We keep hearing from ferry and offshore owners who want hydrogen power on board but have no machinery space left. I'd like us to build a containerised hydrogen fuel cell generator for the open deck, about twelve a year. It's a premium product: uptime and class approval matter more than price. We're a marine steel and machinery builder with the usual machining, fabrication, casting, moulding, plastics, coating and electronics suppliers.

It has to put at least 900 kW into the ship's 1000 V DC bus, and still 700 kW with one fuel cell out. The bus is live before we start and can feed a 20 kA fault. The ship also gives us 400 V AC at 32 A. Hydrogen comes at 3 to 8 bar gauge by a DN25 hose with an M42x2 union (ISO 8434-1, 30S), and vented gas goes to a mast with a 33.7 mm pipe. Sea water comes at up to 32 °C and 3 bar; its two connections are DN100 PN16 flanges. The footprint is 6058 x 2438 mm, on twistlocks at 5853 x 2259 mm. Keep it under 4.3 m high and 16 t dry. Yards will lift it from above with a spreader, and nothing gets stacked on it.

It'll live in salt spray and heavy seas, so IP56, and it must run with the ship heeled 22.5°. Walls, roof and any wall between rooms need to be A-60. The hydrogen space needs 30 air changes an hour even after one failure, and the fuel must shut off within 2 seconds of a stop or a power loss. Routine service is done from inside at sea, so doors and walkways need 600 mm clear. Big swaps can wait for port and a crane.

---

**How many fuel cells, and where a person stands**

The power targets set the layout. I take a 200 kW module as the unit. Four give 800 kW, which is short, so I need five. Each stack has 900 cells in series and gives 600 V at 380 A, or 228 kW. At full rating the compressor takes 25 kW, the blower 2, the coolant pump 1.5 and the converter loses 4. That leaves 195.5 kW a module: 978 kW from five, 782 kW from four.

A module with its air and coolant plant fits a cabinet 700 wide, 900 deep and 2000 high. The room is 2180 mm wide between its liners. Two facing rows with a 600 mm aisle would need 2400 mm, so I use one row at a 740 mm pitch, with a 910 mm aisle along the door wall. The cooling skid stands behind the row, then comes a gas-tight partition and the electrical room.

Only 370 mm is left behind the modules, and the pipe mains fill it. Nobody can undo a hose there at sea. So each module has two drawers, the stack above and its plant below, on rails with 780 mm of travel. Couplings and power contacts part by themselves as a drawer is drawn. One M12 screw pulls the drawer home and holds it against the couplings' springs. The cabinets stand on rubber mounts. Stays from the top rail hold their heads, with 2 mm of play each way round the pins, so the mounts can work but the cabinets can't topple.

**Getting 600 V onto a 1000 V bus**

A stack swings from 900 V open to 600 V loaded, so it can't sit on the bus directly. One large converter would do, but its failure would stop everything. I use five isolating converters, each behind 315 A fuses. They work both ways: the live bus feeds 30 kW back through a converter to start its module, whose compressor, blower and pump need 28.5 kW. That saves a high-voltage starting battery, but the unit can't start on a dead ship.

The copper bars are 60 x 10 mm, so 1000 A is 1.7 A/mm² in the full section. Two 300 mm² cables a pole run to sockets in a rear pocket.

**Clamping and feeding a stack**

Two packs of 400 x 150 mm cells stand side by side between common end plates. Six rods with disc springs at 20 kN each give 120 kN over 120,000 mm², or 1 MPa. The lower plate carries coolant, air and hydrogen right beside live cells, so I mill it from 90 mm G10 laminate instead of metal. Its galleries are gun-drilled, so they run straight from an end face. At 60 plates a year a mould isn't worth its tool. The rods screw 32 mm into the laminate: 20 kN over π x 10 x 32 mm² is about 20 MPa of shear. How far those threads creep at 80 °C is to be tested.

**Hydrogen, air and heat**

Full current burns 380 x 900 x 5 / (2 x 96,485) = 8.9 mol/s, or 64 kg/h. The hose hangs from a downward union in a front recess with a round tubular rim, so it doesn't chafe. Inside come a hand valve, a filter, two spring-closed valves with a bleed between them, a regulator and a relief valve.

Ten salt filters stand in a hood on the roof. Two extract fans of 3000 m³/h keep the stack room below outside pressure; another fan holds the electrical room above it. A bulkhead splits the hood, so the two rooms don't share air.

64 kg/h carries about 2140 kW. Less the output and some 70 kW in the warm exhaust, about 1.1 MW goes to coolant. At 65 m³/h, glycol takes about 67 kW/K, so it warms by 16 K. A mixing valve feeds it at 63 °C and it leaves just under 80 °C. I keep sea water out of the modules with one titanium plate exchanger; otherwise every small passage would have to resist salt. The sea water pipes are alloy 625 and titanium, and the two stubs run through to the flange faces, so the stainless flanges stay dry.

**A box whose roof comes off**

A stock container is cheap, but its roof is welded in and helps to carry the box. I need the whole roof open, for assembly and for changing stacks. So I weld a frame of S355 hollow sections: 150 x 150 x 8 posts, 300 x 100 x 5 side sills and 100 x 100 x 10 top rails. The roof deck and hood bolt down on a sponge gasket squeezed from 9 to 6 mm.

At twelve a year I want no press tools. Frame members are sawn, and skins, cabinets and the extract duct are laser-cut from flat sheet and folded where needed. Pipes are sawn or bent from standard tube. Only the four bottom corner fittings are sand-cast, because they are hollow with apertures on three sides; their sole and post seat are then milled. The large skin panels get a 0.4 mm chamfer on their open edges before painting.

Fire lining is ceramic fibre board: 96 mm in the walls, 50 mm behind the hose recess, 75 mm on the partition, 77 to 80 mm under the roof. Cell packs, compressors, converters, pumps, valves, fans, rails and couplings are bought.

**Order of assembly**

Frame, floor, partition and skin are welded first, then the pockets, lining, foundations and doors go in. Through the open top come the pipe rack, switchboard, control cabinet and the modules' power cables. The modules follow one by one, and each one's seven hoses are screwed on from the side that is still open. Then come the cooling skid, gas train and other wiring. The roof deck, hood, lifting eyes and hydrogen hose go on last.

**Check against the brief**

- **900 kW, and 700 kW with one out:** met on ratings with new stacks, 978 and 782 kW. Once each stack has lost 41 V, or 7%, five give under 900 kW; the maker's ageing curve must show when. A failed main pump, gas train or breaker still stops the whole unit; the buyer must say whether they need standbys.
- **Hydrogen at 3 to 8 bar:** to be tested. Full current needs 3.6 g/s a module. A dosing valve for 5 g/s at 6 bar would pass only about 5 x 4/7 = 2.9 g/s at 3 bar, so I take one for 8 g/s. That gives 8 x 3.5/7 = 4 g/s if the gas train and pipes take 0.5 of the 3 bar, a loss still to be measured. The anode relief valve passes 10 g/s, more than the open dosing valve gives at 6 bar. With the regulator stuck open at 8 bar that becomes 8 x 9/7 = 10.3 g/s, so the relief valve must be larger.
- **20 kA fault:** the breaker is rated 25 kA and the main fuses 50 kA. The bar supports are to be tested.
- **400 V, 32 A:** met. Two pumps at 10.5 A, four small motors at 5.2 A together and the charger at 1.8 A make 28 A.
- **Sea water at 32 °C:** to be tested. The 1100 kW exchanger has no spare at full output. Its rating must also cover 5 bar: the ship's 3 and the sea pump's 2. The module pumps are rated 217 l/min, or 65 m³/h in all; 190 l/min, or 57 m³/h, could put the stacks over 80 °C.
- **Footprint, twistlocks, hose, mast and flanges:** met, at 6058 x 2438 mm, 5853 x 2259 mm, M42x2, 33.7 mm and DN100 PN16. The door hinges stay 0.5 mm inside the footprint; with the doors shut, only the hose leaves it.
- **Height:** met, 3890 mm at the relief vent against 4300.
- **16 t dry:** my budget is 12.5 t, but the dense fire board takes my estimate to about 14.1 t. To be weighed.
- **Lifting:** to be tested. At 16 t each eye carries 4 t, if the load is even and the slings hang plumb. M36 eyes, rated 4.6 t, would do for that. But a stiff box can hang on two, 8 t each, so they are M48, rated 8.6 t. That spares only 7%, so the centre of gravity must be found by weighing. The blocks and their welds are still to be checked at 8 t.
- **IP56:** to be tested.
- **22.5° heel:** to be tested. A module of about 680 kg pushes sideways with 680 x 9.81 x sin 22.5° = 2.6 kN.
- **A-60:** missed. The posts, sills and rails, the sea water and cable pockets and the top of the hose recess are bare steel inside. All need lining to an approved A-60 design, and the control cabinet, pipe racks and cable tray, less than 20 mm from that steel, must make room for it. Elsewhere to be tested; only 15 mm of board covers the partition studs.
- **30 air changes:** met on rating if one fan fails and its damper is shut: the other gives about 110 an hour in 27 m³, before duct losses. Missed if their shared breaker trips or the 400 V fails, which stops both, or if the dampers' shared 24 V feed fails, which shuts them all. Each fan and its dampers need their own breakers, battery-backed 24 V supply, control and cables. One fan needs an inverter on the 1000 V bus, on the ship's side of the main breaker, which opens at every stop.
- **Fuel off in 2 s:** the springs close the valves in 1 s. But if the 400 V fails, the battery can hold them open until the air flow drops, so the safety chain needs an undervoltage relay. The full chain is to be tested.
- **600 mm clear:** met in the aisle with the drawers shut: about 785 mm between the drawer handles and the stop station on the wall. Not yet shown at the doors: the thick leaf, open at 95°, takes about 97 mm of the opening, so both openings are 700 mm and leave about 603. The welding tolerances must fit in those 3 mm, or the openings must grow. The electrical room has about 625 mm before the switchboard covers. It has under 600 at the breaker handle and at the cable riser opposite, 775 and 690 mm from the room's middle, but nobody walks there: the output cables' bridge, 250 mm high, fills the floor from 625 to 925 mm.
- **Service at sea, big swaps in port:** missed for the salt filters and the sea strainer, which are reached from outside. The filters need A-60 ceiling hatches that a fitter can climb through, so nobody climbs the roof at sea; the crawl to the sea-side ones, with 540 mm between extract duct and hood, must be tried. The strainer must be a self-cleaning one with a flush pipe overboard, because pumps and pipes bar the way from the aisle. The drawers open into the aisle, but a stack change needs the hood and roof off. A middle module's hoses can't be reached until a neighbour is out.
- **Class approval:** open; the drawings and a risk analysis must go to the class society before release.
- **Price:** not costed.

**Bare steel, fans on one breaker, filters out of reach**

The model that follows still lacks the lining of that steel, the fans' separate supplies, the filters' ceiling hatches, the self-cleaning strainer, the undervoltage relay and the larger relief valves. All of them hold up its release.

design.py (build123d, millimetres) builds the pieces and their assembly, and ends with product, the parts list, where each made piece names the folder of its shop programs. Its other words: bodies: what moves as one, the first standing still; joins: how the copies of a body hold; joints: a tree, each at 0 in the pose drawn; stops: copies that meet at the end of a range; loops: pins that close a linkage; order: each copy with the way it comes from, and how far; show: about six seconds of the product at work; stands: false if it is held, hung or bolted down; mounted: what a wall, door or bench holds; carries: the load of its use; yearly: how many are made in a year; spec: the ratings, loads, sizes and flows of such a product; drives: what moves each axis; tools: tool points with their payload; harnesses: wires and cables with their ends, holds and runs, cut to length. Part 1 of 12:

FILE: design.py
"""Containerised hydrogen fuel cell generator, 1000 kW at 1000 V DC, for a ship's open deck.

x runs across the container, y from the front wall (hose recess) aft, z up from the deck.
From the front: five 200 kW modules beside an aisle, the cooling skid, a gas-tight partition, the electrical room.
"""
import functools
import itertools
import math

from build123d import *


# ---- Frame
LENGTH, WIDTH, HEIGHT = 6058, 2438, 2896
MID = LENGTH / 2
FITTING, FITTING_H, FITTING_WALL, FITTING_SOLE, FITTING_R = 178, 170, 20, 28.5, 6
LOCK_X, LOCK_Y, LOCK_SLOT = 2259 / 2, (LENGTH - 5853) / 2, (124.5, 63.5)  # twistlock apertures, ISO 1161
LASH_SLOT, LASH_Z = (79.5, 51), 100  # lashing apertures, ISO 1161
INSET, SKIN, WALL, LINER, LINER_LAP = 25, 3, 100, 1, 35
SKIN_X = WIDTH / 2 - INSET
FRAME_X, FRAME_Y = SKIN_X - SKIN, INSET + SKIN
ROOM_X, ROOM_Y = FRAME_X - WALL, FRAME_Y + WALL
POST, POST_CAP = 150, 12
POST_X = FRAME_X - POST
RAIL_L = LENGTH - 2 * FITTING
SILL_Z, SIDE_SILL, END_SILL, TOP_RAIL, HEADER, RAIL_WALL = 25, 300, 200, 100, 150, 10  # hollow sections
SIDE_Z = (SILL_Z + SIDE_SILL, HEIGHT - TOP_RAIL)
END_Z = (SILL_Z + END_SILL, HEIGHT - HEADER)
FLOOR_Z, FLOOR_T, JOIST, JOIST_PITCH, JOISTS = 200, 5, (140, 60, 5), 440, 12
STUD_D, STUD_W, KNEE_T = 60, 40, 4
WOOL_PLAY = 0.5  # on each side of what lies in a groove or notch of the lining
GROOVE_W = STUD_W + 2 * WOOL_PLAY
SIDE_STUDS = (830, 1640, 2060, 3200, 3750, 4300, 5400)
FRONT_STUDS, REAR_STUDS, PARTITION_STUDS = (-850, 80, 520), (-410, 410), (-365, 365)
PARTITION_Y, PARTITION_T, PARTITION_WOOL = 4800, 4, 75
AFT_Y = PARTITION_Y + PARTITION_T
BLOCK_X, BLOCK_Y, BLOCK_H, BLOCK_BEVEL, BLOCK_R = (985, 1180), (40, 295), 94, 6, 12
EYE_X, EYE_Y = 1115, 110
GUSSET_X, GUSSET_Y = 930, 360

# ---- Wall panels: the middle line of the joint round each, as (along, up, corner radius)
JOINT = 14
EDGE_BREAK, OPEN_EDGE = 0.4, 1000  # chamfer on the skin's cut edges, and the shortest contour that gets it
SIDE_JOINT = [(515, 300, 70), (LENGTH - 515, 300, 70), (LENGTH - 330, 800, 400), (LENGTH - 330, 2848, 15), (330, 2848, 15), (330, 800, 400)]
END_JOINT = [(-965, 200, 70), (965, 200, 70), (1045, 720, 400), (1045, 2808, 15), (-1045, 2808, 15), (-1045, 720, 400)]
BRACE, BRACE_LEAN, BRACE_FOOT = (200, 50, 4), 17, 3003

# ---- Front wall
RECESS_X, RECESS_W, RECESS_Z, RECESS_D, RECESS_R = -392, 616, (300, 2500), 215, 70
RECESS = [(-250, RECESS_Z[0], RECESS_R), (250, RECESS_Z[0], RECESS_R), (RECESS_W / 2, 530, RECESS_R), (RECESS_W / 2, RECESS_Z[1], RECESS_R),
          (-RECESS_W / 2, RECESS_Z[1], RECESS_R), (-RECESS_W / 2, 530, RECESS_R)]
RIM_D = 60.3
HOSE_D, HOSE_Y, GAS_BORE = 50, 148, 25
WELL_D, WELL_H, NIPPLE_H, DOWNLIGHT_X = 114.3, 80, 20, 155
LID_D, LID_T, UNION_D, UNION_L, UNION_THREAD = 120, 6, 42, 30, 22
UNION_CONE = [(33, 0), (30, 7), (30, 13.5), (25, 13.5)]  # bore and depth of the 24 degree cone 30S, ISO 8434-1
WELL_Z = RECESS_Z[1] + SKIN + WELL_H
HOSE_Z = WELL_Z - 50
HOSE_RUN = [(RECESS_X, HOSE_Y, 2250, 3000), (-385, 70, 1400, 5000), (-352, -42, 300, 200), (-150, -150, 115, 550), (220, -260, HOSE_D / 2, 1800),
            (1050, -400, HOSE_D / 2, 3000), (3750, -530, HOSE_D / 2, 0)]  # corners with their bend radii
RECESS_BOX, RECESS_TOP, RECESS_LINER_H = 378, 2640, 1137  # lining round the recess
RECESS_NEST = (RECESS_W / 2 + 9, RECESS_Z[0] - 9)  # half width and foot of the hollow in that lining
DISPLAY, DISPLAY_AT, DISPLAY_CUT, DISPLAY_DEPTH = (370, 584), (800, 1642), (320, 534), 50
DISPLAY_FIX = [(x, z) for x in (-173, 173) for z in (-240, 240)]
LAMP, LAMP_AT = (136, 86), (800, 2356)
SIGN, SIGN_X, SIGN_Z = 165, 915, (1968, 2118)

# ---- Doors, about the middle of the opening on the wall's outer face; y points inward
DOOR, DOOR_R, DOOR_Y, DOOR_Z = (700, 1940), 110, 1235, 1410  # the open leaf takes 97 of the width
DOOR_RIM, DOOR_RIM_T, DOOR_LAP, DOOR_GAP, DOOR_SEAL, DOOR_SEAL_T = (22, 60), 20, 17, 15, 5, 8
COAMING_T, COAMING_D, LEAF_D, DOOR_SWING = 4, 108, 100, 95
HINGE_AT, HINGE_Z, LUG_T, LUG_R, THRUST_T, NOTCH = (-DOOR[0] / 2 - DOOR_LAP, -17), (-650, 650), 20, 7.5, 1.5, 20
FORK_GAP, FORK_FLOOR = LUG_T + 2 * THRUST_T, 10
FORK_H = FORK_GAP + 2 * LUG_T
DOGS, DOG_Y, DOG_T, DOG_STOP, PACKING_SEAT = [(280, z) for z in (-450, 450)], 114, 8, 28, 1.7
SLEEVE_D, SLEEVE_FLANGE, SLEEVE_Y, SEAT_D, DOG_D, WEDGE_W = 32, 76, DOG_Y - 0.2, 34, 20, 12
DOG_HEAD, DOG_SQUARE, DOG_KEY, SQUARE_Y, DOG_END = 26, 14, 10, DOG_Y + DOG_T - 0.5, DOG_Y + DOG_T + 15
STAY_LEAF, STAY_FRAME, STAY_SENSOR, STAY_Y, STAY_Z = -150, -30, -90, 135, DOOR[1] / 2 - 16

# ---- Ship's connections
SEA_POCKET, CABLE_POCKET, CABLE_POCKET_AT, POCKET_R = (340, 1400), (400, 260), (-720, 520), 40
SEA_POCKET_Y, SEA_POCKET_Z, POCKET_D, FLANGE_X, DRAIN_Y, DRAIN_Z = 4600, 1060, 94, 1180, 4490, 440
OUTLETS = {"plus": [(50, -45), (-20, -45)], "minus": [(-90, -45), (-160, -45)]}  # two cables a pole
INLET_AT, SIGNALS_AT, EARTH_AT = (130, 60), (50, 60), (-135, 60)
STRAINER_HATCH, STRAINER_HATCH_Z, ROOF_HATCH, ROOF_HATCH_AT = (260, 480), 1070, (500, 600), (300, 2550)  # cut-outs
RIM_W, RIM_H, LID_H, LID_SWING = 20, 20, 12, 85  # of both hatches
LOUVRE, LOUVRE_AT = (400, 400), (660, 1900)

# ---- Roof and hood
GASKET_T, GASKET_FREE, DECK_T, RUNNER = 6, 9, 3, (30, 80, 3)
DECK_Z = HEIGHT + GASKET_T
HOOD_Z, HOOD_H, HOOD_T, HOOD_R, HIP_R = DECK_Z + DECK_T, 740, 3, 30, 43
HOOD_X, HOOD_Y = 1052, MID - 38  # half sizes at the foot
SIDE_LEAN, END_LEAN = 16, 28
SEAM_H, HATCH_H, HATCH_X, CORNER_W = 615, 638, (938, 768), 210
BULGE_X, BULGE_Y = 1190, MID - 800
SLOTS, SLOT_PITCH, SLOT_BAR, SLOT_H, LIP_H, TROUGH_H = 5, 864, 50, (127, 207), 175, 228
INTAKE_Y = SLOTS * SLOT_PITCH / 2
BLOCK_TOP = HEIGHT + BLOCK_H + 1 - HOOD_Z
HATCH_T, HATCH_SEAL, HATCH_SEAL_T, HATCH_FRAME_T = 2, 2, 3, 6
HATCH_FIX = [(x, 40) for x in (-860, 0, 860)] + [(x, 688) for x in (-710, 0, 710)]
FILTER_X, FILTER, FILTER_UP = 900, (600, 400), 380
BULKHEAD_Y, HOOD_TRANSIT, HOOD_TRANSIT_AT = 4380, (130, 60), (-40, 100)
HOOD_BORES = {"signals": (-20, 21), "motors": (25, 17)}  # x in the transit and bore
HOOD_BEAMS, HOOD_LUG = (-2000, -880, -80, 680, BULKHEAD_Y - MID, 2000), (160, 80, 12)
SCUPPER, SCUPPER_PITCH, COAMING_X, COAMING_Y, COAMING_H = (40, 15), 400, 853, (900, 4050), 60
CEILING_X = ROOM_X - 6
MAIN_CEILING, AFT_CEILING = (ROOM_Y + 6, PARTITION_Y - 5), (AFT_Y + PARTITION_WOOL + 6, LENGTH - ROOM_Y - 6)
RUNNER_Y = (GUSSET_Y + 10, MAIN_CEILING[1])
ROOF_BOLT_X = FRAME_X - WALL / 2
ROOF_BOLTS = [(k - 3.5) * 590 for k in range(8)]  # from the middle
CORNER_BOLTS, END_BOLTS, END_BOLT_Y = (-2620, 2620), (-700, 0, 700), FRAME_Y + 65
ROOF_BEAMS = (860, 1600, 2340, 3080, 3820, MAIN_CEILING[1] - STUD_W / 2, 5660)  # the sixth stiffens the deck along the partition's seal
BATTENS_X, BATTEN = (-200, 415), (STUD_W, 20, 2)
DUCT_W, DUCT_H, DUCT_Y, DUCT_PROBE = 420, 200, (520, 4080), 160
FAN_D, FAN_FLANGE, FAN_PCD, FAN_H, DAMPER_H = 315, 390, 356, 250, 230
EXTRACT_Y, ROOM_VENT_Y = (1810, 3290), 3960  # the fans stand between the modules' outlets
SUPPLY_AT, AFT_FAN_AT, RELIEF_AT = [(-450, 1230), (-450, 3450)], (-350, 5380), (-50, 3950)
COWL, COWL_H, STACK_UP, COLLAR_D, COLLAR_T = 380, 120, 25, 355.6, 4
FAN_COWL, FAN_COWL_H, COLLAR_UP, SKIRT_Z = 520, 190, 100, 75
SEAL_T, SEAL_GAP, SEAL_SINK, SEAL_LIP = 20, 13.5, 4, 8  # a sponge ring on each duct's edge, squeezed by a third
COLLAR_Z = DUCT_H + DAMPER_H + FAN_H + SEAL_GAP

# ---- Fuel cell module: x across its front, y from its front to its back, z from its base
MODULES, BAY, FIRST_BAY = 5, 740, 700
BAYS = [FIRST_BAY + k * BAY for k in range(MODULES)]
ROW_Y, WALKWAY, WALKWAY_T = (BAYS[0] + BAYS[-1]) / 2, (780, 3600), 5
CAB_W, CAB_D, CAB_H, CAB_T = 700, 900, 2000, 4
BEARER, MOUNT_H = (200, 75, 8), 40
CAB_X, CAB_Z = -180, FLOOR_Z + BEARER[0] + MOUNT_H
EDGE_X, FACE_Y, BACK_Y, BASE_T, EAVE_Z = CAB_W / 2 - 2, 20, CAB_D - CAB_T, 12, 1943
MOUNTS = [(x, y) for x in (-280, 280) for y in (90, 820)]
EAR_IN, EAR_Z, EAR_D, LINK_D = 65, CAB_H + 25, 25.5, 25
LINK_AT, LINKS_Y, ARM_T, ARM_H = (CAB_X + BACK_Y - EAR_IN, CAB_Z + EAR_Z), [y + BAY / 2 for y in BAYS[:-1]], 10, 80
TRAY_X, TRAY_T, TRAY_END, LOWER_Z, UPPER_Z = 275, 4, 840, 54, 1025
SLIDE_W, SLIDE_H, SLIDE_Y, SLIDE_UP, TRAVEL = 29, 63, (40, 840), 42, 780
SLIDE_FIXED, SLIDE_MOVING, WEB_X = (158, 758), (100, 700), TRAY_X + SLIDE_W
RELEASE_X, RELEASE_Z, RELEASE_OUT = (9, 18), (8, 20), 25  # the lever of a locking rail
LINK_GRIP, LINK_HEAD, LINK_KEY, LINK_THREAD, LINK_RELIEF = BAY - 2 * WEB_X, (36, 16), 12, (20, 30), (16.4, 4)
FRONT_H, FRONT_T, FRONT_DROP, HANDLE_D, HANDLE_UP = UPPER_Z - LOWER_Z - 4, 2, 50, 16, 350
CROSS_RAIL, LOCK_BLOCK, LOCK_DROP, LOCK_SCREW, LOCK_THREAD, LOCK_ROOM, LOCK_MOUTH, UNLOCKED = (40, 30), (160, 36), 27, 55, 16, 18, 19, 10 * 360
COUPLING_T, SOCKET, BARB, NOSE, FLOAT = 26, 15, 30, 11, 1.5
UNIONS, NIPPLE_L, NIPPLE_THREAD, UNION_PITCH, NUT_L = {21.3: (30, 36), 42.4: (52, 60), 60.3: (72, 80)}, 30, 18, 2, 28  # by pipe size: thread, nut across flats
OUTLET_Y, CAB_FAN_FIX, SHAFT, SHAFT_X, AIR_BOX_L = 450, (-122, 122), (100, 120), -295, 230
DUCT_TOP = DECK_Z - SEAL_GAP
DUCT_X = CAB_X + OUTLET_Y
CELL, CELLS, CELL_PITCH, PACK_PITCH, STACK_Y = (400, 150), 450, 1.1, 195, 515
PACK_H = round(CELLS * CELL_PITCH)
WET_W, WET_T, DRY_T, INSULATOR_T, COLLECTOR_T, STACK_D = 490, 90, 50, 15, 3, 430
GALLERY_UP, PORT_X, PORT, PORT_PITCH, PORT_R = 35, 170, (40, 36), 48, 8
FEED_D, GALLERY_END, SEAL_SEAT, SEAL_W, DRY_POCKET = 18, 60, 1.6, 8, 30
GALLERIES = {"air": (200, 50, -1), "coolant": (125, 38, 0), "hydrogen": (60, 20, 1)}  # x, bore, row of its port
TIE_RODS = [(x, y) for x in (-100, 100) for y in (-PACK_PITCH, 0, PACK_PITCH)]
STACK_FEET = [(-200, -195), (200, -195), (0, 270)]
WET_FRONT, WET_BACK, VALVE_Y, POLE_X, POLE, SPRING_H = -220, TRAY_END - STACK_Y, (245, 295), 240, (30, 8), 12
TIE_IN, TIE_THREAD, STACK_EYES = 32, 35, [(-150, 0), (150, 0)]
GUARD_X, GUARD_Y, GUARD_Z, GUARD_T = TRAY_X + 2, 265, 85, 1.5
SPIGOT_L, SPIGOT_WALL, BLOWER_FLANGE = 12, 3, 10
RING_CORD, RING_GROOVE, RING_LAND = 2.65, (3.6, 2), 1.5  # face seals, ISO 3601: the cord is squeezed by a quarter
PLUG_FIX, PLUG_PINS, PIN_SLOT, PIN_SLOT_R = [(x, GALLERY_UP) for x in (-160, 160)], [(x, 72) for x in (-100, 100)], 12, 3.5
VALVE_PORT, VALVE_PORT_UP, VALVE_SEAT, VALVE_THREAD, VALVE_CORE = 14, 62, 16, 18, 36  # two-way cartridge cavity M20 x 1.5
CARTRIDGES = {name: (side * GALLERIES["hydrogen"][0], VALVE_Y[row], WET_T) for name, side, row in (
    ("Anode probe", 1, 0), ("Purge valve", -1, 0), ("Dosing valve", 1, 1), ("Anode relief valve", -1, 1))}
HYDROGEN_END = VALVE_Y[1] + 12
CELL_GROUP, FIELD, FIELD_H, FIELD_RIBS, RIB_W = 25, (250, 132), 3, 5, 8
BLADE_Y, BLADE_TIP, BLADE_BEVEL, JAW_DEPTH, JAW_FINGERS, JAW_FLOAT = BACK_Y - 60, 3, 20, 56, 4, 7
POLE_Z = UPPER_Z + WET_T + INSULATOR_T + PACK_H
STACK_H = WET_T + 2 * INSULATOR_T + PACK_H + DRY_T
TIE_L = TIE_IN + STACK_H - WET_T + SPRING_H + 18
BLOWER_FIX, PACK_PINS, PIN_DEPTH = [(x, 70) for x in (-105, 105)], (70, 50), 10  # each pack has its own dowel spacing, so that neither fits the other's place
STACK_PORT_Z, HUMIDIFIER_Z, AIR_X = UPPER_Z + GALLERY_UP, 760, GALLERIES["air"][0]
SHELF_Z, VOLUTE_Y, JACKET_Y, CHARGE_Z, PUMP_Y, PUMP_OUT_Z, ION_AT = 650, 400, 290, 315, 700, 228, (205, 600, 190)
INLET_Y, FILTER_GAP = VOLUTE_Y + 45 + BARB, 60
DN15, DN25, DN32, DN40, DN50, DN80, DN100, DN200 = 21.3, 33.7, 42.4, 48.3, 60.3, 88.9, 114.3, 204
LOWER_PORTS = {"intake": (-130, 200, DN80), "air up": (-AIR_X, HUMIDIFIER_Z, DN50), "air down": (AIR_X, HUMIDIFIER_Z, DN50), "exhaust": (AIR_X, 500, DN50),
               "flow": (60, 160, DN32), "coolant up": (GALLERIES["coolant"][0], 330, DN32), "aux flow": (10, 270, DN15), "aux return": (10, 330, DN15)}
INTAKE_X, AUX_PORT_X = LOWER_PORTS["intake"][0], LOWER_PORTS["aux flow"][0]
UPPER_PORTS = {name: (side * GALLERIES[fluid][0], UPPER_Z + VALVE_PORT_UP if fluid == "hydrogen" else STACK_PORT_Z, d) for name, fluid, side, d in (
    ("air up", "air", -1, DN50), ("air down", "air", 1, DN50), ("coolant up", "coolant", 1, DN32), ("return", "coolant", -1, DN32),
    ("fuel", "hydrogen", 1, DN15), ("purge", "hydrogen", -1, DN15))}
BRANCHES = {"Coolant branch": ("flow", "return"), "Auxiliary branch": ("aux flow", "aux return"), "Exhaust branch": ("exhaust",), "Fuel branch": ("fuel",), "Purge branch": ("purge",)}
BRANCH_PORTS = sum(BRANCHES.values(), ())
UPPER_PLATE, LOWER_PLATE = (UPPER_Z + 2, UPPER_Z + 180), (110, 810)  # heights of the coupling plates
UPPER_FIX, LOWER_FIX = [(x, UPPER_Z + 78) for x in (-160, 160)], [(-200, 420), (40, 590)]
UPPER_GUIDES, LOWER_GUIDES, GUIDE_D, GUIDE_L = [(x, UPPER_Z + 130) for x in (-110, 110)], [(-200, 600), (200, 200)], 16, 24
CONTACTOR_FIX, CONTACTOR_GLANDS, SENSOR_AT = [(x, 1720) for x in (-150, 150)], [(x, 1700) for x in (222, 272)], (0, 1860)
CONTACTOR_Y, CONTACTOR_Z, BUS_SOCKETS, MONITOR_UP = BACK_Y - 106, (POLE_Z - 55, POLE_Z + 135), {"bus in": (-60, 1640), "bus out": (60, 1640)}, 45
PLANT_SOCKETS = {"Compressor": ("M40 8", -60, 600), "Module pump": ("M17 7", 60, 430), "Back-pressure valve": ("M12 5", 110, 550)}
BACK_TIE_X, BACK_TIES, CHEEK_TIE, SHELF_TIE_Y = 275, (1300, 1000, 650, 300), (275, UPPER_Z + 110), 525
FEET = {"Air filter": [(-130, 610), (-130, 760)], "Compressor": [(-130, 150), (-130, 310)], "Module pump": [(60, 530), (60, 630)],
        "Humidifier": [(-150, 690), (150, 690)], "Intercooler": [(-220, 290), (-40, 430)], "Water separator": [(200, 345), (200, 455)]}

# ---- Pipes behind the modules, gas train and cooling skid
PIPE_X, PIPE_Y, RACK_Y, DRAIN_X = 960, 370, (410, 1890, 2630, 3896), 770
FLOW_Z, RETURN_Z, EXHAUST_Z = CAB_Z + LOWER_PORTS["flow"][1], CAB_Z + STACK_PORT_Z, CAB_Z + LOWER_PORTS["exhaust"][1]
AUX_Z = (CAB_Z + LOWER_PORTS["aux flow"][1], CAB_Z + LOWER_PORTS["aux return"][1])
FUEL_Z, PURGE_Z, RISER_Z = 1750, 1280, 2150  # the purge main lies under the purge ports, so that the anodes drain into it
PURGE_RISER_AT, PURGE_KNEE_Z, TRAP_Y = (790, 4200), 1600, 4030
EXHAUST_AT, VENT_AT, FUEL_Y, AUX_Y, AUX_END = (560, 4220), (-400, 4040), 4090, 4100, 4200
AUX_UNIT, VENT_PLAY = (250, 450), 12
TRAIN_X, TRAIN_Y, TRAIN_Z, VENT_Z, VENT_JOINT_Z, INLET_Z = -1000, 1900, 2480, 2730, 2785, 2730
VALVE_L, TEE_L, TEE_X, TEE_Z, TEE_FIX, TEES = 200, 80, 60, 35, (-22, 22), ("nitrogen", "bleed", "relief")
BOSS_D, BOSS_L, BOSS_THREAD, TEE_BRANCH = 30, TRAIN_X - TEE_X - 4 + FRAME_X - STUD_D, 24, 20
TRAIN = {"hand valve": 100, "nitrogen": 240, "filter": 380, "first valve": 580, "bleed": 720, "second valve": 860, "regulator": 1060, "relief": 1200}
TRAIN_L = TRAIN["relief"] + TEE_L / 2
PANEL_FIX = [(y, z) for y in SIDE_STUDS[2:4] for z in (2390, 2680)]
ROOM_SENSORS, FLAME_AT = [(-40, 180), (1480, 180)], (1480, -80)
GLYCOL_Y, SEA_Y, PLINTH_T, SKID_H, SKID_X, SKID_W = 4400, 4630, 20, 100, (-1030, 480), 430
SKID_Y = (GLYCOL_Y + SEA_Y) / 2
NOZZLE_X, AUX_X, BYPASS_X, PUMP_L, MIXER_L, HEADER_END, STUB_X, STRAINER_L = -340, -240, 0, 450, 280, 550, 900, 400
PUMPS_AT = {"glycol": (HEADER_END - PUMP_L / 2, GLYCOL_Y), "sea": (NOZZLE_X + PUMP_L / 2, SEA_Y)}
PUMP_FEET = [(x, y) for x in (-80, 80) for y in (-60, 60)]
EXCHANGER_FEET = [(x, y) for x in (-570, -20) for y in (-160, 160)]
SKID_PADS, SKID_GAUGE, CLAMP_L = (-960, 140), SKID_W + 66, 60
SKID_FIX = [(x, SKID_Y + s * SKID_GAUGE / 2) for x in SKID_PADS for s in (-1, 1)]
PROBE_X, FILL_X, BASKET_X, BASKET_Z = HEADER_END + 100, -120, 160, (-190, 140)
TANK_X, TANK_Z, TANK_D, TANK_H = 300, 1750, 304, 500
TANK_TOP, EXTINGUISHER_AT, BILGE_AT = TANK_Z + TANK_H + 10, (-620, PARTITION_Y, 2200), (50, 4130, FLOOR_Z)

# ---- Electrical room
BOARD_X, BOARD_Y, BOARD_D, BOARD_H, BOARD_FRONT_T = 1040, AFT_Y + STUD_D + BOSS_L + 4, 364, 2000, 6
BOARD_Z = FLOOR_Z + PLINTH_T
BOARD_TOP = BOARD_Z + BOARD_H
BOARD_STAYS = [(x, BOARD_TOP + 25) for x in PARTITION_STUDS]
FOOT_T, PAD_T, MOUNTING_T = 8, 16, 5  # both cabinets' floors, the pads under them, and the control cabinet's plate
CONVERTER, CONVERTER_Z, COLD_PLATE_Y = (260, 300, 1000), 660, 20
CONVERTERS_X = [-450 + k * 275 for k in range(MODULES)]
CONVERTER_FIX = [(x, z) for x in (-100, 100) for z in (-25, CONVERTER[2] + 25)]
BUS, BUS_Z, FUSE_PITCH = (60, 10), 1830, 110  # 1000 A at 1.7 A/mm2
POLES = {"plus": (60, 90), "minus": (-60, 190)}  # x from a unit's middle, y of the bar's front from the back plate
SUPPORTS_X, BREAKER_X, BREAKER_Z, OUTPUT_Z = (-590, -40, 510), -775, (1370, 1770), (900, 1350)
NOZZLES = [(x, z - CONVERTER_Z) for x, z in zip((-60, 60), AUX_Z)]
MANIFOLD, MANIFOLD_X, BOARD_STUB_Y = 50, (-580, 1020), 4730
MANIFOLD_BORE, MANIFOLD_OFF, NOZZLE_D, NOZZLE_L = 28, 6, 20, 20  # the bore lies off the middle, and leaves the nozzles a land of 17
WEBS_X, WEB_T, CONVERTER_RAIL_T = [sum(CONVERTERS_X[k:k + 2]) / 2 for k in (0, 2)], 10, 20
SUPPORT_FIX, SLOT_PLAY, STANDOFF_Z = (-60, 10), 0.5, 1080
BREAKER_FIX, BREAKER_FLANGE, TAP_X = [(x, z) for x in (-158, 158) for z in (BREAKER_Z[0] + 50, BREAKER_Z[1] - 50)], 6, CONVERTERS_X[-1] - 45
BOARD_SCREWS = [(x, BUS_Z + z) for x in SUPPORTS_X for z in SUPPORT_FIX] + [(BREAKER_X + x, STANDOFF_Z) for x, _ in POLES.values()]
BOARD_PADS, BOARD_PAD_Y, BOARD_GAUGE = (-960, 700), 180, 240
BOARD_FIX = [(x, BOARD_PAD_Y + s * BOARD_GAUGE / 2) for x in BOARD_PADS for s in (-1, 1)]
COVER_W, COVER_Z, COVER_LAP, CABLE_NOTCH = {"Breaker cover": 450, "Board cover": 680}, (400, 2200), 40, (220, 95)
COVERS = [("Breaker cover", BREAKER_X), *[("Board cover", BREAKER_X + sum(COVER_W.values()) / 2 + k * COVER_W["Board cover"]) for k in range(2)]]
COVER_FIX = {name: [(s * (w / 2 - 45), z) for s in (-1, 1) for z in (COVER_Z[0] + 18, COVER_Z[1] - 18)] for name, w in COVER_W.items()}
COVER_SCREWS = [(u + x, z) for name, u in COVERS for x, z in COVER_FIX[name]]
CONTROL, CONTROL_Y, CONTROL_FIX, CONTROL_LATCH, STOP_AT = (540, 250, 1800), 5602, [(-200, 120), (200, 120)], (-205, 1000), (-40, 1440)
CONTROL_STAY, CONTROL_GAP = (SIDE_STUDS[-1], BOARD_Z + CONTROL[2] - 30), 4
CONTROL_BOSS_L = WALL - STUD_D + LINER + CONTROL_GAP
CONTROL_SWING, CONTROL_EAR, CONTROL_VENTS, LATCH_CUT, CAM_Y = 88, (50, 65), (160, 1660), (-15, 15, -45, 31), 60.2
DIN_X, DIN_Z, DIN_L, DIN_SCREWS, BRACKET_W = -30, (1660, 1440, 1200, 950), 440, (-190, 190), 8
DIN_FIX = [(DIN_X + x, z) for z in DIN_Z for x in DIN_SCREWS]
DRIVES_X, DRIVE_Z, DRIVE_H = (-130, 70), 610, 260
DRIVE_FIX = [(x, DRIVE_Z + z) for x in DRIVES_X for z in (-144, 144)]
TRUNK, TRUNK_X, TRUNK_Z, TRUNK_GAPS, TERMINAL_IN = (40, 60), 222, (1560, 1320, 1080, 820, 400), range(-220, 200, 40), 25
ENTRY, PANE, DOOR_STUD, DOOR_TIE, KNOB_D = (424, 36), (120, 70), (-40, 1370), (60, 1370), 50
PCB, PCB_T, PCB_UP, PCB_RIBS, PCB_FUSES = (160, 100), 1.6, 20, (-22, 35), [(56, 15), (42, 15)]
PCB_PLUGS = {"J1": (62, 1, "+24V 0V"), "J2": (-45, 1, "FLOW REQUEST DOOR2 DOOR1 GAS_OK STOP"), "J3": (55, -1, "GAS RUN READY")}  # x, upper or lower edge, nets

# ---- Cable ways
BRIDGE, TIE_SLOT = 20, (20, 6)
TRAY_W, CABLE_X, CABLE_Z, LANE, TRAY_TIES = 214, 966, 300, 41, [FIRST_BAY + 335 + k * BAY // 2 for k in range(2 * MODULES)]
TRANSIT, TRANSIT_AT, TRANSIT_PITCH = (250, 90), (900, 324), 46
LANES = [(MODULES - 1) / 2 - k for k in range(MODULES)]  # the first module's pair lies outermost, so that no pair crosses another
FLOOR_LANES, FLOOR_TIES = [255 - 50 * k for k in range(MODULES)], [x + 250 for x in CONVERTERS_X[:-1]]
OUTPUT_W, OUTPUT_TOP, OUTPUT_TIES = 300, COVER_Z[0] + COVER_LAP + 8, (5400, 5650)
BAR_T, BAR_OFF, BAR_Z, SIDE_BAR, END_BAR, DROP_BAR, ROOF_BAR = 5, (12, 57), 2810, (190, 4730), 2060, (1400, 2700), (400, 5390)
SKID_DROP, REAR_RISER, DOOR_DROP_Y, FRONT_DROP_X, ROOF_BAR_X = (90, 1510), (-690, 1730), 1700, DISPLAY_AT[0] + 12, -60
STATION_Z, FLOODLIGHT_Z, SKID_TIES = 1500, 2250, {"bilge": (BILGE_AT[0], 4480), "pump": (130, 4480)}
PROBE_TIES = [(x, 4560) for x in (250, 430)]
FEEDER_AT, FEEDER_SLEEVE, FEEDER_D, FIELD_BOX_AT = (1010, 2620), 100, 29, (-300, PARTITION_Y, 2450)
ROOF_BOX_AT, ROOF_BOX_HOLE = (-40, 5790), 140
ROOF_TIES, ROOF_TIE_PITCH = {"signals": 5300, "motors": 5270}, 400  # first tie of each bundle
GROMMET_AT, GROMMET_D, BOARD_TIES = (960, 60), 32, (1950, 1450, 950)
DROP_X, DROP_Y, DROP_Z, DROP_LAMP_AT = 1060, (4960, 5860), (2240, 2800), (5650, 2620)
DROP_LEVEL = {"feeders": [(5080, FEEDER_AT[1]), (5330, FEEDER_AT[1])], "switchboard": [(5260, 2460)]}  # ties where the cables run aft
DROP_PLUMB = {"rear": [(5750, 2520), (5750, 2320)], "lamp": [(DROP_LAMP_AT[0], 2320)], "feeders": [(5560, 2380)], "switchboard": [(5455, 2290)]}

# ---- Conductors and cables
WIRE_D = {0.75: 2.3, 1.5: 3, 2.5: 3.7, 4: 4.2, 6: 4.8, 10: 6.1, 95: 15.1, 185: 20.1, 300: 24.9}
PHASES, POLARITY, EARTH, SIGNAL_COLOURS = "brown black grey", "red blue", "green-yellow", ("white", "black", "grey", "pink", "violet", "yellow", "green")
CONDUCTORS = (  # nets, mm2, amps, colours in turn, insulation; all other nets are signals on 0.75 mm2
    ("OUT+ OUT-", 300, 500, "orange black", "silicone 1800 V"),
    ("STACK+ STACK-", 185, 380, "orange black", "silicone 1800 V"),
    ("BOND", 95, 0, EARTH, "silicone"),
    ("DC+ DC-", 2.5, 0.1, "orange black", "silicone 1800 V"),
    ("HV+ HV-", 16, 44, "orange black", ""),
    ("AUX+ AUX-", 1.5, 3.5, "orange black", ""),
    ("L1 L2 L3 1L1 1L2 1L3", 10, 28, PHASES, ""),
    ("2L1 2L2 2L3 3L1 3L2 3L3 U1 V1 W1 U2 V2 W2", 2.5, 10.5, PHASES, ""),
    ("4L1 4L2 4L3", 1.5, 5.2, PHASES, ""),
    ("5L1 5L2 5L3", 1.5, 1.8, PHASES, ""),
    ("U V W U3 V3 W3 U4 V4 W4 U5 V5 W5 U6 V6 W6", 1.5, 1.3, PHASES, ""),
    ("BAT+ BAT-", 6, 20, POLARITY, ""),
    ("+24V_M 0V_M", 4, 15, POLARITY, ""),
    ("+24V 0V +24V_F 0V_F +24V_R 0V_R", 1.5, 5, POLARITY, ""),
    ("GAS RUN", 1.5, 3.8, "orange", ""),
    ("V+ V-", 0.75, 2.5, "brown blue", ""),
    ("LAMP", 0.75, 1.3, "brown", ""),
    ("PE0", 10, 0, EARTH, ""),
    ("PE1 PE2", 2.5, 0, EARTH, ""),
    ("PE PE3 PE4", 1.5, 0, EARTH, ""),
    ("PE_HV", 16, 0, EARTH, ""),
)
NETS = {net: (mm2, amps, colour, kind) for nets, mm2, amps, colours, kind in CONDUCTORS for net, colour in zip(nets.split(), itertools.cycle(colours.split()))}
CABLES = {  # diameter, nets in the order of the pins
    "sensor": (7, "V+ TEST V- SIGNAL"),
    "actuator": (7, "V+ POSITION V- COMMAND"),
    "contacts": (7, "NC11 NC12 NC21 NC22"),
    "lamp": (6, "V+ V-"),
    "node": (7.5, "SHIELD V+ V- CAN_H CAN_L"),
    "fan": (8.5, "U V W PE"),
    "small drive": (10, "AUX+ AUX- PE V+ V- CAN_H CAN_L"),
    "large drive": (18, "HV+ HV- PE_HV V+ V- CAN_H CAN_L"),
    "plant feed": (19, "HV+ HV- PE_HV AUX+ AUX- V+ V- CAN_H CAN_L"),
    "stack signals": (9, "V+ V- CAN_H CAN_L DOSE DOSE_OK PURGE PURGE_OK PILOT"),
    "supply": (17, "L1 L2 L3 PE0"),
    "ship": (8, "SHIP_A SHIP_B STOP2 STOP HALT2 HALT3"),
    "rear door": (7.5, "+24V 0V DOOR2"),
    "roof power": (12.5, "U4 V4 W4 U5 V5 W5 U6 V6 W6 PE4"),
    "roof control": (8.5, "+24V_R 0V_R CAN2_H CAN2_L FLOW"),
    "aft lamp": (7, "LAMP 0V"),
    "sea pump": (10, "U1 V1 W1 PE1"),
    "glycol pump": (10, "U2 V2 W2 PE2"),
    "auxiliary pump": (8.5, "U3 V3 W3 PE3"),
    "field": (12.5, "+24V_F 0V_F GAS CAN2_H CAN2_L LOOP_A LOOP_B RELEASE STOP1 STOP2 HALT1 HALT2 DOOR1"),
    "modules": (11, "+24V_M 0V_M RUN CAN1_H CAN1_L"),
    "converters": (9, "+24V 0V RUN CAN1_H CAN1_L"),
    "monitor": (8, "DC+ DC-"),
}
STRIP_PITCH = {name: 10 if name in ("supply", "monitor") else 5.2 for name in list(CABLES)[list(CABLES).index("supply"):]}  # cables that end on the terminal strip
STRIP_WIDTHS = [max(22, pitch * (len(CABLES[name][1].split()) + 0.5)) for name, pitch in STRIP_PITCH.items()]
STRIP_X = {name: round(DIN_X + end - (width + sum(STRIP_WIDTHS)) / 2) for name, width, end in zip(STRIP_PITCH, STRIP_WIDTHS, itertools.accumulate(STRIP_WIDTHS))}

# ---- Materials and finishes
S235, S355, DC01, STAINLESS = "mild steel S235", "structural steel S355", "steel DC01", "stainless steel 316L"
ALUMINIUM, COPPER, SEA_ALLOY = "aluminium 6061-T6", "copper ETP", "nickel alloy 625"
SPONGE = "foam"  # closed-cell EPDM; each seal is drawn at its free thickness
WHITE, GREY, HOOD_GREY, DARK, YELLOW = "#d3d9de paint", "#b4babc paint", "#d0cec9 paint", "#343b3d paint", "#d8cc1e paint"
RECESS_GREY, MOTOR_BLUE, GAS_YELLOW = "#86aab2 paint", "#3f6f9e paint", "#d9b021 paint"
CABINET, DECK_GREY, BRIGHT, BLACK, RUBBER = "#e2e4e6 paint", "#7b8386 paint", "stainless steel", "black plastic", "black rubber"

UP, DOWN, LEFT, RIGHT, FORE, AFT = (0, 0, 1), (0, 0, -1), (-1, 0, 0), (1, 0, 0), (0, -1, 0), (0, 1, 0)
CUT = Mode.SUBTRACT
RUN_OUT = 2  # pitches of core hole under a blind thread
PIN_SEAT, PIN_EYE = 7.98, 8.2  # tight and running holes for a dowel 8 m6, ISO 2338
PITCH = {3: 0.5, 4: 0.7, 5: 0.8, 6: 1, 8: 1.25, 10: 1.5, 12: 1.75, 16: 2, 20: 2.5, 48: 5}
SOCKETS = {"M12": 12, "M17": 16, "M23": 20, "M40": 28}  # heights of round sockets, IEC 61076-2
PLUGS = {"M12": 40, "M17": 52, "M23": 64, "M40": 90, "ring": 11, "pluggable": 10, "ferrule": 5, "screw": 2, "lead": 0}  # how far each stands out
HEXAGON = {8: (13, 5.3, 6.8), 10: (16, 6.4, 8.4), 12: (18, 7.5, 10.8), 20: (30, 12.5, 18)}  # across flats, head, nut
CONICAL_WASHER = {8: (18, 2), 10: (23, 2.5), 12: (29, 3)}  # outside and thickness, DIN 6796


# ================================================================ Parts list

pieces, jacks = {}, {}


def made(name, material, finish, **more):
    def listed(function):
        pieces[name] = {"folder": function.__name__[5:], "material": material, "finish": finish, **more}
        return function
    return listed


def bought(name, what, material, finish, grams, wired=None, **more):
    """wired: where its cables end, as kind, foot and way out; several have names."""
    def listed(function):
        jacks[name] = {"": wired} if isinstance(wired, tuple) else wired
        pieces[name] = {"bought": what, "material": material, "finish": finish, "grams": grams, **more}
        return function
    return listed


def thread(d, start, way, length, male=False, pitch=None):
    return {"male": male, "d": d, "pitch": pitch or PITCH[d], "from": list(start), "to": list(Vector(start) + Vector(way) * length)}


# ================================================================ Sketches and features

def tan(degrees):
    return math.tan(math.radians(degrees))


def sin(degrees):
    return math.sin(math.radians(degrees))


def cos(degrees):
    return math.cos(math.radians(degrees))


def across(y):
    """The upright plane at y: sketches are (x, z), and grow toward -y."""
    return Plane.XZ.offset(-y)


def along(x):
    """The upright plane at x: sketches are (y, z), and grow toward +x."""
    return Plane.YZ.offset(x)


def level(z):
    return Plane.XY.offset(z)


def route(points, radii, closed=False):
    """Straight runs through points, with an arc of the given radius at each corner."""
    points, ends = [Vector(p) for p in points], []
    for k, (p, r) in enumerate(zip(points, radii)):
        if not r or not closed and k in (0, len(points) - 1):
            ends.append((p, None, p))
            continue
        back, on = (points[k - 1] - p).normalized(), (points[(k + 1) % len(points)] - p).normalized()
        half = back.get_angle(on) / 2
        ends.append((p + back * (r / tan(half)), p + (back + on).normalized() * (r / sin(half) - r), p + on * (r / tan(half))))
    edges = []
    for k, (start, middle, end) in enumerate(ends):
        if middle is not None:
            edges.append(Edge.make_three_point_arc(start, middle, end))
        if closed or k < len(ends) - 1:
            edges.append(Edge.make_line(end, ends[(k + 1) % len(ends)][0]))
    return Wire(edges)


def outline(corners):
    """A face from corners (u, v) or (u, v, radius)."""
    return Face(route([c[:2] for c in corners], [c[2] if len(c) > 2 else 0 for c in corners], closed=True))


def shifted(before, corner, after, by):
    """A corner moved to the left of its two edges, and whether they turn left (1) or right (-1)."""
    a, b = (Vector(q[0] - p[0], q[1] - p[1]).normalized() for p, q in ((before, corner), (corner, after)))
    step = Vector(-a.Y - b.Y, a.X + b.X) * (by / (1 + a.dot(b)))
    return corner[0] + step.X, corner[1] + step.Y, math.copysign(1, a.cross(b).Z)


def grown(corners, by):
    """Counter-clockwise rounded corners, moved outward."""
    moved = [shifted(corners[k - 1], c, corners[(k + 1) % len(corners)], -by) for k, c in enumerate(corners)]
    return [(u, v, c[2] + turn * by) for (u, v, turn), c in zip(moved, corners)]


def folded(points, t, r=None):
    """The section of a folded sheet: one face runs through points, the metal lies to its left; r is the inside radius."""
    r, near, far = r or 1.5 * t, [], []
    run_out = lambda p, q: (2 * p[0] - q[0], 2 * p[1] - q[1])
    line = [run_out(*points[:2]), *points, run_out(*points[:-3:-1])]
    for k, p in enumerate(points):
        u, v, turn = shifted(*line[k:k + 3], t)
        bend = 0 < k < len(points) - 1
        near.append((*p, bend * (r + t * (turn > 0))))
        far.append((u, v, bend * (r + t * (turn < 0))))
    return outline(near + far[::-1])


def window(u0, u1, v0, v1, r=0, mode=Mode.ADD):
    add(outline([(u0, v0, r), (u1, v0, r), (u1, v1, r), (u0, v1, r)]), mode=mode)


def holes(d, places):
    with Locations(*places):
        Circle(d / 2, mode=CUT)


def bridges(places, turn=0, mode=CUT):
    """Two slots for a cable tie at each place; the cable runs along u, or along v if turn is 90."""
    with Locations(*[Pos(*p) * Rot(0, 0, turn) * Pos(0, side * BRIDGE / 2) for p in places for side in (-1, 1)]):
        SlotOverall(*TIE_SLOT, mode=mode)


def ring(outer, inner):
    Circle(outer / 2)
    Circle(inner / 2, mode=CUT)


def hollow_section(w, h, wall):
    RectangleRounded(w, h, 2 * wall)
    RectangleRounded(w - 2 * wall, h - 2 * wall, wall, mode=CUT)


def channel(w, h, wall):
    """A channel with its back on the u axis, open toward +v."""
    return outline([(-w / 2, 0), (w / 2, 0), (w / 2, h), (w / 2 - wall, h), (w / 2 - wall, wall), (wall - w / 2, wall), (wall - w / 2, h), (-w / 2, h)])


def block(x0, x1, y0, y1, z0, z1, r=0, mode=Mode.ADD):
    """A box between coordinates; r rounds its upright edges."""
    base = outline([(x0, y0, r), (x1, y0, r), (x1, y1, r), (x0, y1, r)]).moved(Pos(0, 0, z0))
    extrude(base, amount=z1 - z0, dir=UP, mode=mode)


def boss(d, start, way, length, mode=Mode.ADD):
    add(Solid.make_cylinder(d / 2, length, Plane(start, z_dir=way)), mode=mode)


def drill(d, starts, way, depth):
    add([Solid.make_cylinder(d / 2, depth, Plane(start, z_dir=way)) for start in starts], mode=CUT)


def blind(d, starts, way, depth, point=140):
    """Holes that end in the drill's point."""
    drill(d, starts, way, depth)
    add([Solid.make_cone(d / 2, 0, d / 2 / tan(point / 2), Plane(Vector(start) + Vector(way) * depth, z_dir=way)) for start in starts], mode=CUT)


def core(d, pitch):
    return round(d - pitch + 0.01, 1)


def tap(d, starts, way, length, pitch=None):
    """Blind threads over their core holes."""
    pitch = pitch or PITCH[d]
    blind(core(d, pitch), starts, way, length + RUN_OUT * pitch)
    drill(d, starts, way, length)


def turned(profile, axis=Axis.Z):
    """A round body from corners (diameter, place along the axis)."""
    with BuildSketch(Plane.XZ if axis == Axis.Z else Plane.XY) as half:
        add(outline([(d / 2, at) for d, at in profile]))
    revolve(half.sketch, axis)


def hexagon(flats, start, way, length, mode=Mode.ADD):
    with BuildSketch(Plane(start, z_dir=way)) as section:
        RegularPolygon(flats / 2, 6, major_radius=False)
    extrude(section.sketch, amount=length, mode=mode)


def sockets(name):
    """The round sockets that stand on a bought unit."""
    for kind, foot, way in jacks[name].values():
        if height := SOCKETS.get(kind[:3]):
            d, mouth = int(kind[1:3]), Vector(foot) + Vector(way) * height
            boss(d, mouth, -Vector(way), height + 3)
            drill(d - 4, [mouth], -Vector(way), 3)


def pipe(d, wall, points, r=0):
    """A tube along points, bent at the centre-line radius r."""
    with BuildSketch(Plane(points[0], z_dir=Vector(points[1]) - Vector(points[0]))) as section:
        ring(d, d - 2 * wall)
    sweep(section.sketch, route(points, [r] * len(points)))


def hose(bore, points, r=0, wall=4):
    """A hose with a crimped ring near each end."""
    pipe(bore + 2 * wall, wall, points, r)
    for end, inward in ((points[0], points[1]), (points[-1], points[-2])):
        way = (Vector(inward) - Vector(end)).normalized()
        pipe(bore + 2 * wall + 3, 2.5, [Vector(end) + way * 3, Vector(end) + way * 15])


def spigot(d, start, way, length):
    """A nozzle for a bore d, with an O-ring near its end."""
    boss(d - 0.2, start, way, length)
    boss(d, Vector(start) + Vector(way) * (length - 6), way, 2.5)


def funnel(d, starts, way, depth, angle=30):
    """Lead-ins at the mouths of bores."""
    add([Solid.make_cone(d / 2 + depth * tan(angle), d / 2, depth, Plane(start, z_dir=way)) for start in starts], mode=CUT)


def set_in(main, branch):
    """How far from a main pipe's axis a branch ends that is set into its wall."""
    return math.floor(math.sqrt(main ** 2 - branch ** 2) / 2 - 2)


def on_circle(d, count, start=0):
    return [(d / 2 * cos(start + 360 * k / count), d / 2 * sin(start + 360 * k / count)) for k in range(count)]


def blades(count, hub, tip, chord, z, pitch):
    """Flat blades round the z axis, set at a pitch angle."""
    with Locations(*[Rot(0, 0, 360 * k / count) * Pos((hub + tip) / 2, 0, z) * Rot(pitch, 0, 0) for k in range(count)]):
        Box(tip - hub, chord, 3)


# ================================================================ Fasteners: those with no nylon insert, serration or conical washer are set with threadlocker

def make_bolt(d, length):
    with BuildPart() as part:
        hexagon(HEXAGON[d][0], (0, 0, 0), UP, HEXAGON[d][1])
        boss(d, (0, 0, 0), DOWN, length)
    return part.part


def make_cap_screw(d, length):
    with BuildPart() as part:
        boss(1.5 * d + 1, (0, 0, 0), UP, d)
        boss(d, (0, 0, 0), DOWN, length)
        hexagon(0.8 * d, (0, 0, d), DOWN, 0.55 * d, CUT)
    return part.part


def make_button_screw(d, length):
    with BuildPart() as part:
        with BuildSketch(Plane.XZ):
            Polygon((0, -length), (d / 2, -length), (d / 2, 0), (0.875 * d, 0), (0.8 * d, 0.22 * d), (0.4 * d, 0.55 * d), (0, 0.55 * d), align=None)
        revolve(axis=Axis.Z)
        hexagon(0.62 * d, (0, 0, 0.55 * d), DOWN, 0.35 * d, CUT)
    return part.part


def make_nut(d):
    with BuildPart() as part:
        hexagon(HEXAGON[d][0], (0, 0, 0), UP, HEXAGON[d][2])
        drill(d, [(0, 0, 0)], UP, d)
    return part.part


def make_nylon_nut(d):
    flats, _, height = HEXAGON[d]
    with BuildPart() as part:
        add(make_nut(d))
        turned([(d, height), (flats - 2, height), (1.2 * d, 1.2 * d), (d, 1.2 * d)])
    return part.part


# ================================================================ Frame

@made("Corner fitting left", "cast steel", YELLOW)
def make_corner_fitting_left():
    x, y = LOCK_X - WIDTH / 2, -LOCK_Y
    with BuildPart() as cavity:
        block(x + FITTING_WALL, x + FITTING - FITTING_WALL, y + FITTING_WALL, y + FITTING - 12, FITTING_SOLE, FITTING_H - FITTING_WALL)
        fillet(cavity.edges(), 8)
    with BuildPart() as part:
        block(x, x + FITTING, y, y + FITTING, 0, FITTING_H)
        fillet(part.edges(), FITTING_R)
        add(cavity.part, mode=CUT)
        with BuildSketch():
            SlotOverall(*LOCK_SLOT, rotation=90)
        extrude(amount=FITTING_SOLE + 10, mode=CUT)
        with BuildSketch(along(x), across(y)):
            with Locations((0, LASH_Z)):
                SlotOverall(*LASH_SLOT, rotation=90)
        extrude(amount=FITTING_WALL + 5, both=True, mode=CUT)
    return part.part


@made("Corner fitting right", "cast steel", YELLOW)
def make_corner_fitting_right():
    return mirror(make_corner_fitting_left(), Plane.YZ)


@made("Corner post", S355, WHITE)
def make_corner_post():
    with BuildPart() as part:
        with BuildSketch():
            hollow_section(POST, POST, 8)
        extrude(amount=HEIGHT - POST_CAP - FITTING_H)
    return part.part


@made("Post cap", S355, WHITE)
def make_post_cap():
    """Closes the post and ties the two rails; the roof gasket runs over it round the lifting block."""
    x, y = FRAME_X - GUSSET_X, GUSSET_Y - FRAME_Y
    with BuildPart() as part:
        with BuildSketch():
            add(outline([(0, 0, 16), (POST, 0), (POST, WALL), (x, WALL), (x, y, 20), (WALL, y), (WALL, POST), (0, POST)]))
        extrude(amount=POST_CAP / 2, both=True)
    return part.part


@made("Lifting block", S355, HOOD_GREY)
def make_lifting_block():
    sides = EYE_X - BLOCK_X[1], EYE_X - BLOCK_X[0], BLOCK_Y[0] - EYE_Y, BLOCK_Y[1] - EYE_Y, -BLOCK_H / 2, BLOCK_H / 2
    with BuildPart() as part:
        block(*sides)
        chamfer(part.edges().group_by(Axis.Z)[0] + part.edges().group_by(Axis.Z)[-1], BLOCK_BEVEL)
        block(*sides, r=BLOCK_R, mode=Mode.INTERSECT)
        Hole(48 / 2)
    return part.part


@bought("Lifting eye", "lifting eye bolt DIN 580 M48, 8.6 t", "steel C45", YELLOW, 6400, threads=[thread(48, (0, 0, 0), DOWN, 68, male=True)])
def make_lifting_eye():
    with BuildPart() as part:
        boss(48, (0, 0, 0), DOWN, 68)
        Cone(50, 40, 24, align=(Align.CENTER, Align.CENTER, Align.MIN))
        with Locations((0, 0, 85)):
            Torus(64, 19, rotation=(0, -90, 0))
    return part.part


@made("Side sill", S355, DARK)
def make_side_sill():
    with BuildPart() as part:
        with BuildSketch(Plane.XZ):
            hollow_section(WALL, SIDE_SILL, 5)
        extrude(amount=RAIL_L / 2, both=True)
    return part.part


@made("End sill", S355, DARK)
def make_end_sill():
    with BuildPart() as part:
        with BuildSketch(Plane.YZ):
            hollow_section(WALL, END_SILL, 5)
        extrude(amount=POST_X, both=True)
    return part.part


@made("Top rail", S355, DARK)
def make_top_rail():
    with BuildPart() as part:
        with BuildSketch(Plane.XZ):
            hollow_section(WALL, TOP_RAIL, RAIL_WALL)
        extrude(amount=RAIL_L / 2, both=True)
        drill(10, [(0, y, 0) for y in (*ROOF_BOLTS, *CORNER_BOLTS)], UP, TOP_RAIL)
    return part.part


@made("End header", S355, DARK)
def make_end_header():
    with BuildPart() as part:
        with BuildSketch(Plane.YZ):
            hollow_section(WALL, HEADER, RAIL_WALL)
        extrude(amount=POST_X, both=True)
        drill(10, [(x, END_BOLT_Y - FRAME_Y - WALL / 2, 0) for x in END_BOLTS], UP, HEADER)
    return part.part


@made("Floor joist", S355, DARK)
def make_floor_joist():
    with BuildPart() as part:
        with BuildSketch(Plane.YZ):
            with Locations(Pos(JOIST[1] / 2, 0) * Rot(0, 0, 90)):
                add(channel(*JOIST))
        extrude(amount=ROOM_X, both=True)
    return part.part


@made("Floor plate", S235, DECK_GREY)
def make_floor_plate():
    with BuildPart() as part:
        with BuildSketch():
            Rectangle(2 * ROOM_X, RAIL_L)
            Rectangle(2 * POST_X, LENGTH - 2 * ROOM_Y)
        extrude(amount=FLOOR_T)
    return part.part

def stud(length):
    with BuildPart() as part:
        with BuildSketch():
            hollow_section(STUD_D, STUD_W, 3)
        extrude(amount=length)
    return part.part


@made("Side stud", S235, DARK)
def make_side_stud():
    return stud(SIDE_Z[1] - SIDE_Z[0])


@made("End stud", S235, DARK)
def make_end_stud():
    return stud(END_Z[1] - END_Z[0])


@made("Partition stud", S235, DARK)
def make_partition_stud():
    return stud(HEIGHT - 2 * STUD_W - FLOOR_Z)


@made("Partition beam", S235, DARK)
def make_partition_beam():
    return stud(2 * ROOM_X)


@made("Partition head", S235, DARK)
def make_partition_head():
    """A solid bar, in whose blind threads the deck is bolted down on the gas seal."""
    with BuildPart() as part:
        Box(2 * ROOM_X, STUD_D, STUD_W)
        tap(10, [(x, 0, STUD_W / 2) for x in END_BOLTS], DOWN, 18)
    return part.part


def brace_y(z):
    return BRACE_FOOT - (z - SIDE_Z[0]) * tan(BRACE_LEAN)


def brace_band(fore, aft):
    """The slanted band between two distances from the brace's middle line."""
    return outline([(brace_y(z) + side / cos(BRACE_LEAN), z) for side, z in ((fore, 0), (aft, 0), (aft, HEIGHT), (fore, HEIGHT))])


@made("Wall brace left", S235, DARK)
def make_wall_brace_left():
    """A slanted channel, open outward, on whose legs the two side panels end."""
    height = SIDE_Z[1] - SIDE_Z[0]
    with BuildPart() as part:
        with BuildSketch(Plane((BRACE[1], 0, 0), (0, cos(BRACE_LEAN), sin(BRACE_LEAN)), (0, -sin(BRACE_LEAN), cos(BRACE_LEAN)))):
            add(channel(*BRACE))
        extrude(amount=HEIGHT, both=True)
        split(bisect_by=level(0))
        split(bisect_by=level(height), keep=Keep.BOTTOM)
    return part.part


@made("Wall brace right", S235, DARK)
def make_wall_brace_right():
    return mirror(make_wall_brace_left(), Plane.YZ)


@made("Side knee", S235, DARK)
def make_side_knee():
    """Backs the upright joint of a side panel."""
    with BuildPart() as part:
        with BuildSketch():
            add(outline([(280, SIDE_Z[0]), (570, SIDE_Z[0]), (380, 840, 200), (380, SIDE_Z[1]), (280, SIDE_Z[1])]))
        extrude(amount=KNEE_T)
    return part.part


@made("End knee", S235, DARK)
def make_end_knee():
    """Backs the upright joint of an end panel."""
    with BuildPart() as part:
        with BuildSketch():
            add(outline([(930, END_Z[0]), (POST_X, END_Z[0]), (POST_X, END_Z[1]), (1000, END_Z[1]), (1000, 740, 200)]))
        extrude(amount=KNEE_T)
    return part.part


# ================================================================ Skin

def break_edges(part, *ways):
    """Chamfers the outline and the large openings of a flat sheet, on the faces that look these ways."""
    wires = [wire for way in ways for wire in part.faces().sort_by(Axis((0, 0, 0), way))[-1].wires()]
    chamfer([edge for wire in wires if wire.length > OPEN_EDGE for edge in wire.edges()], EDGE_BREAK)


def door_shape(by, mode=Mode.ADD):
    """The door's clear opening, grown all round."""
    RectangleRounded(DOOR[0] + 2 * by, DOOR[1] + 2 * by, DOOR_R + by, mode=mode)


def pocket_shape(size, by, mode=Mode.ADD):
    RectangleRounded(size[0] + 2 * by, size[1] + 2 * by, POCKET_R + by, mode=mode)
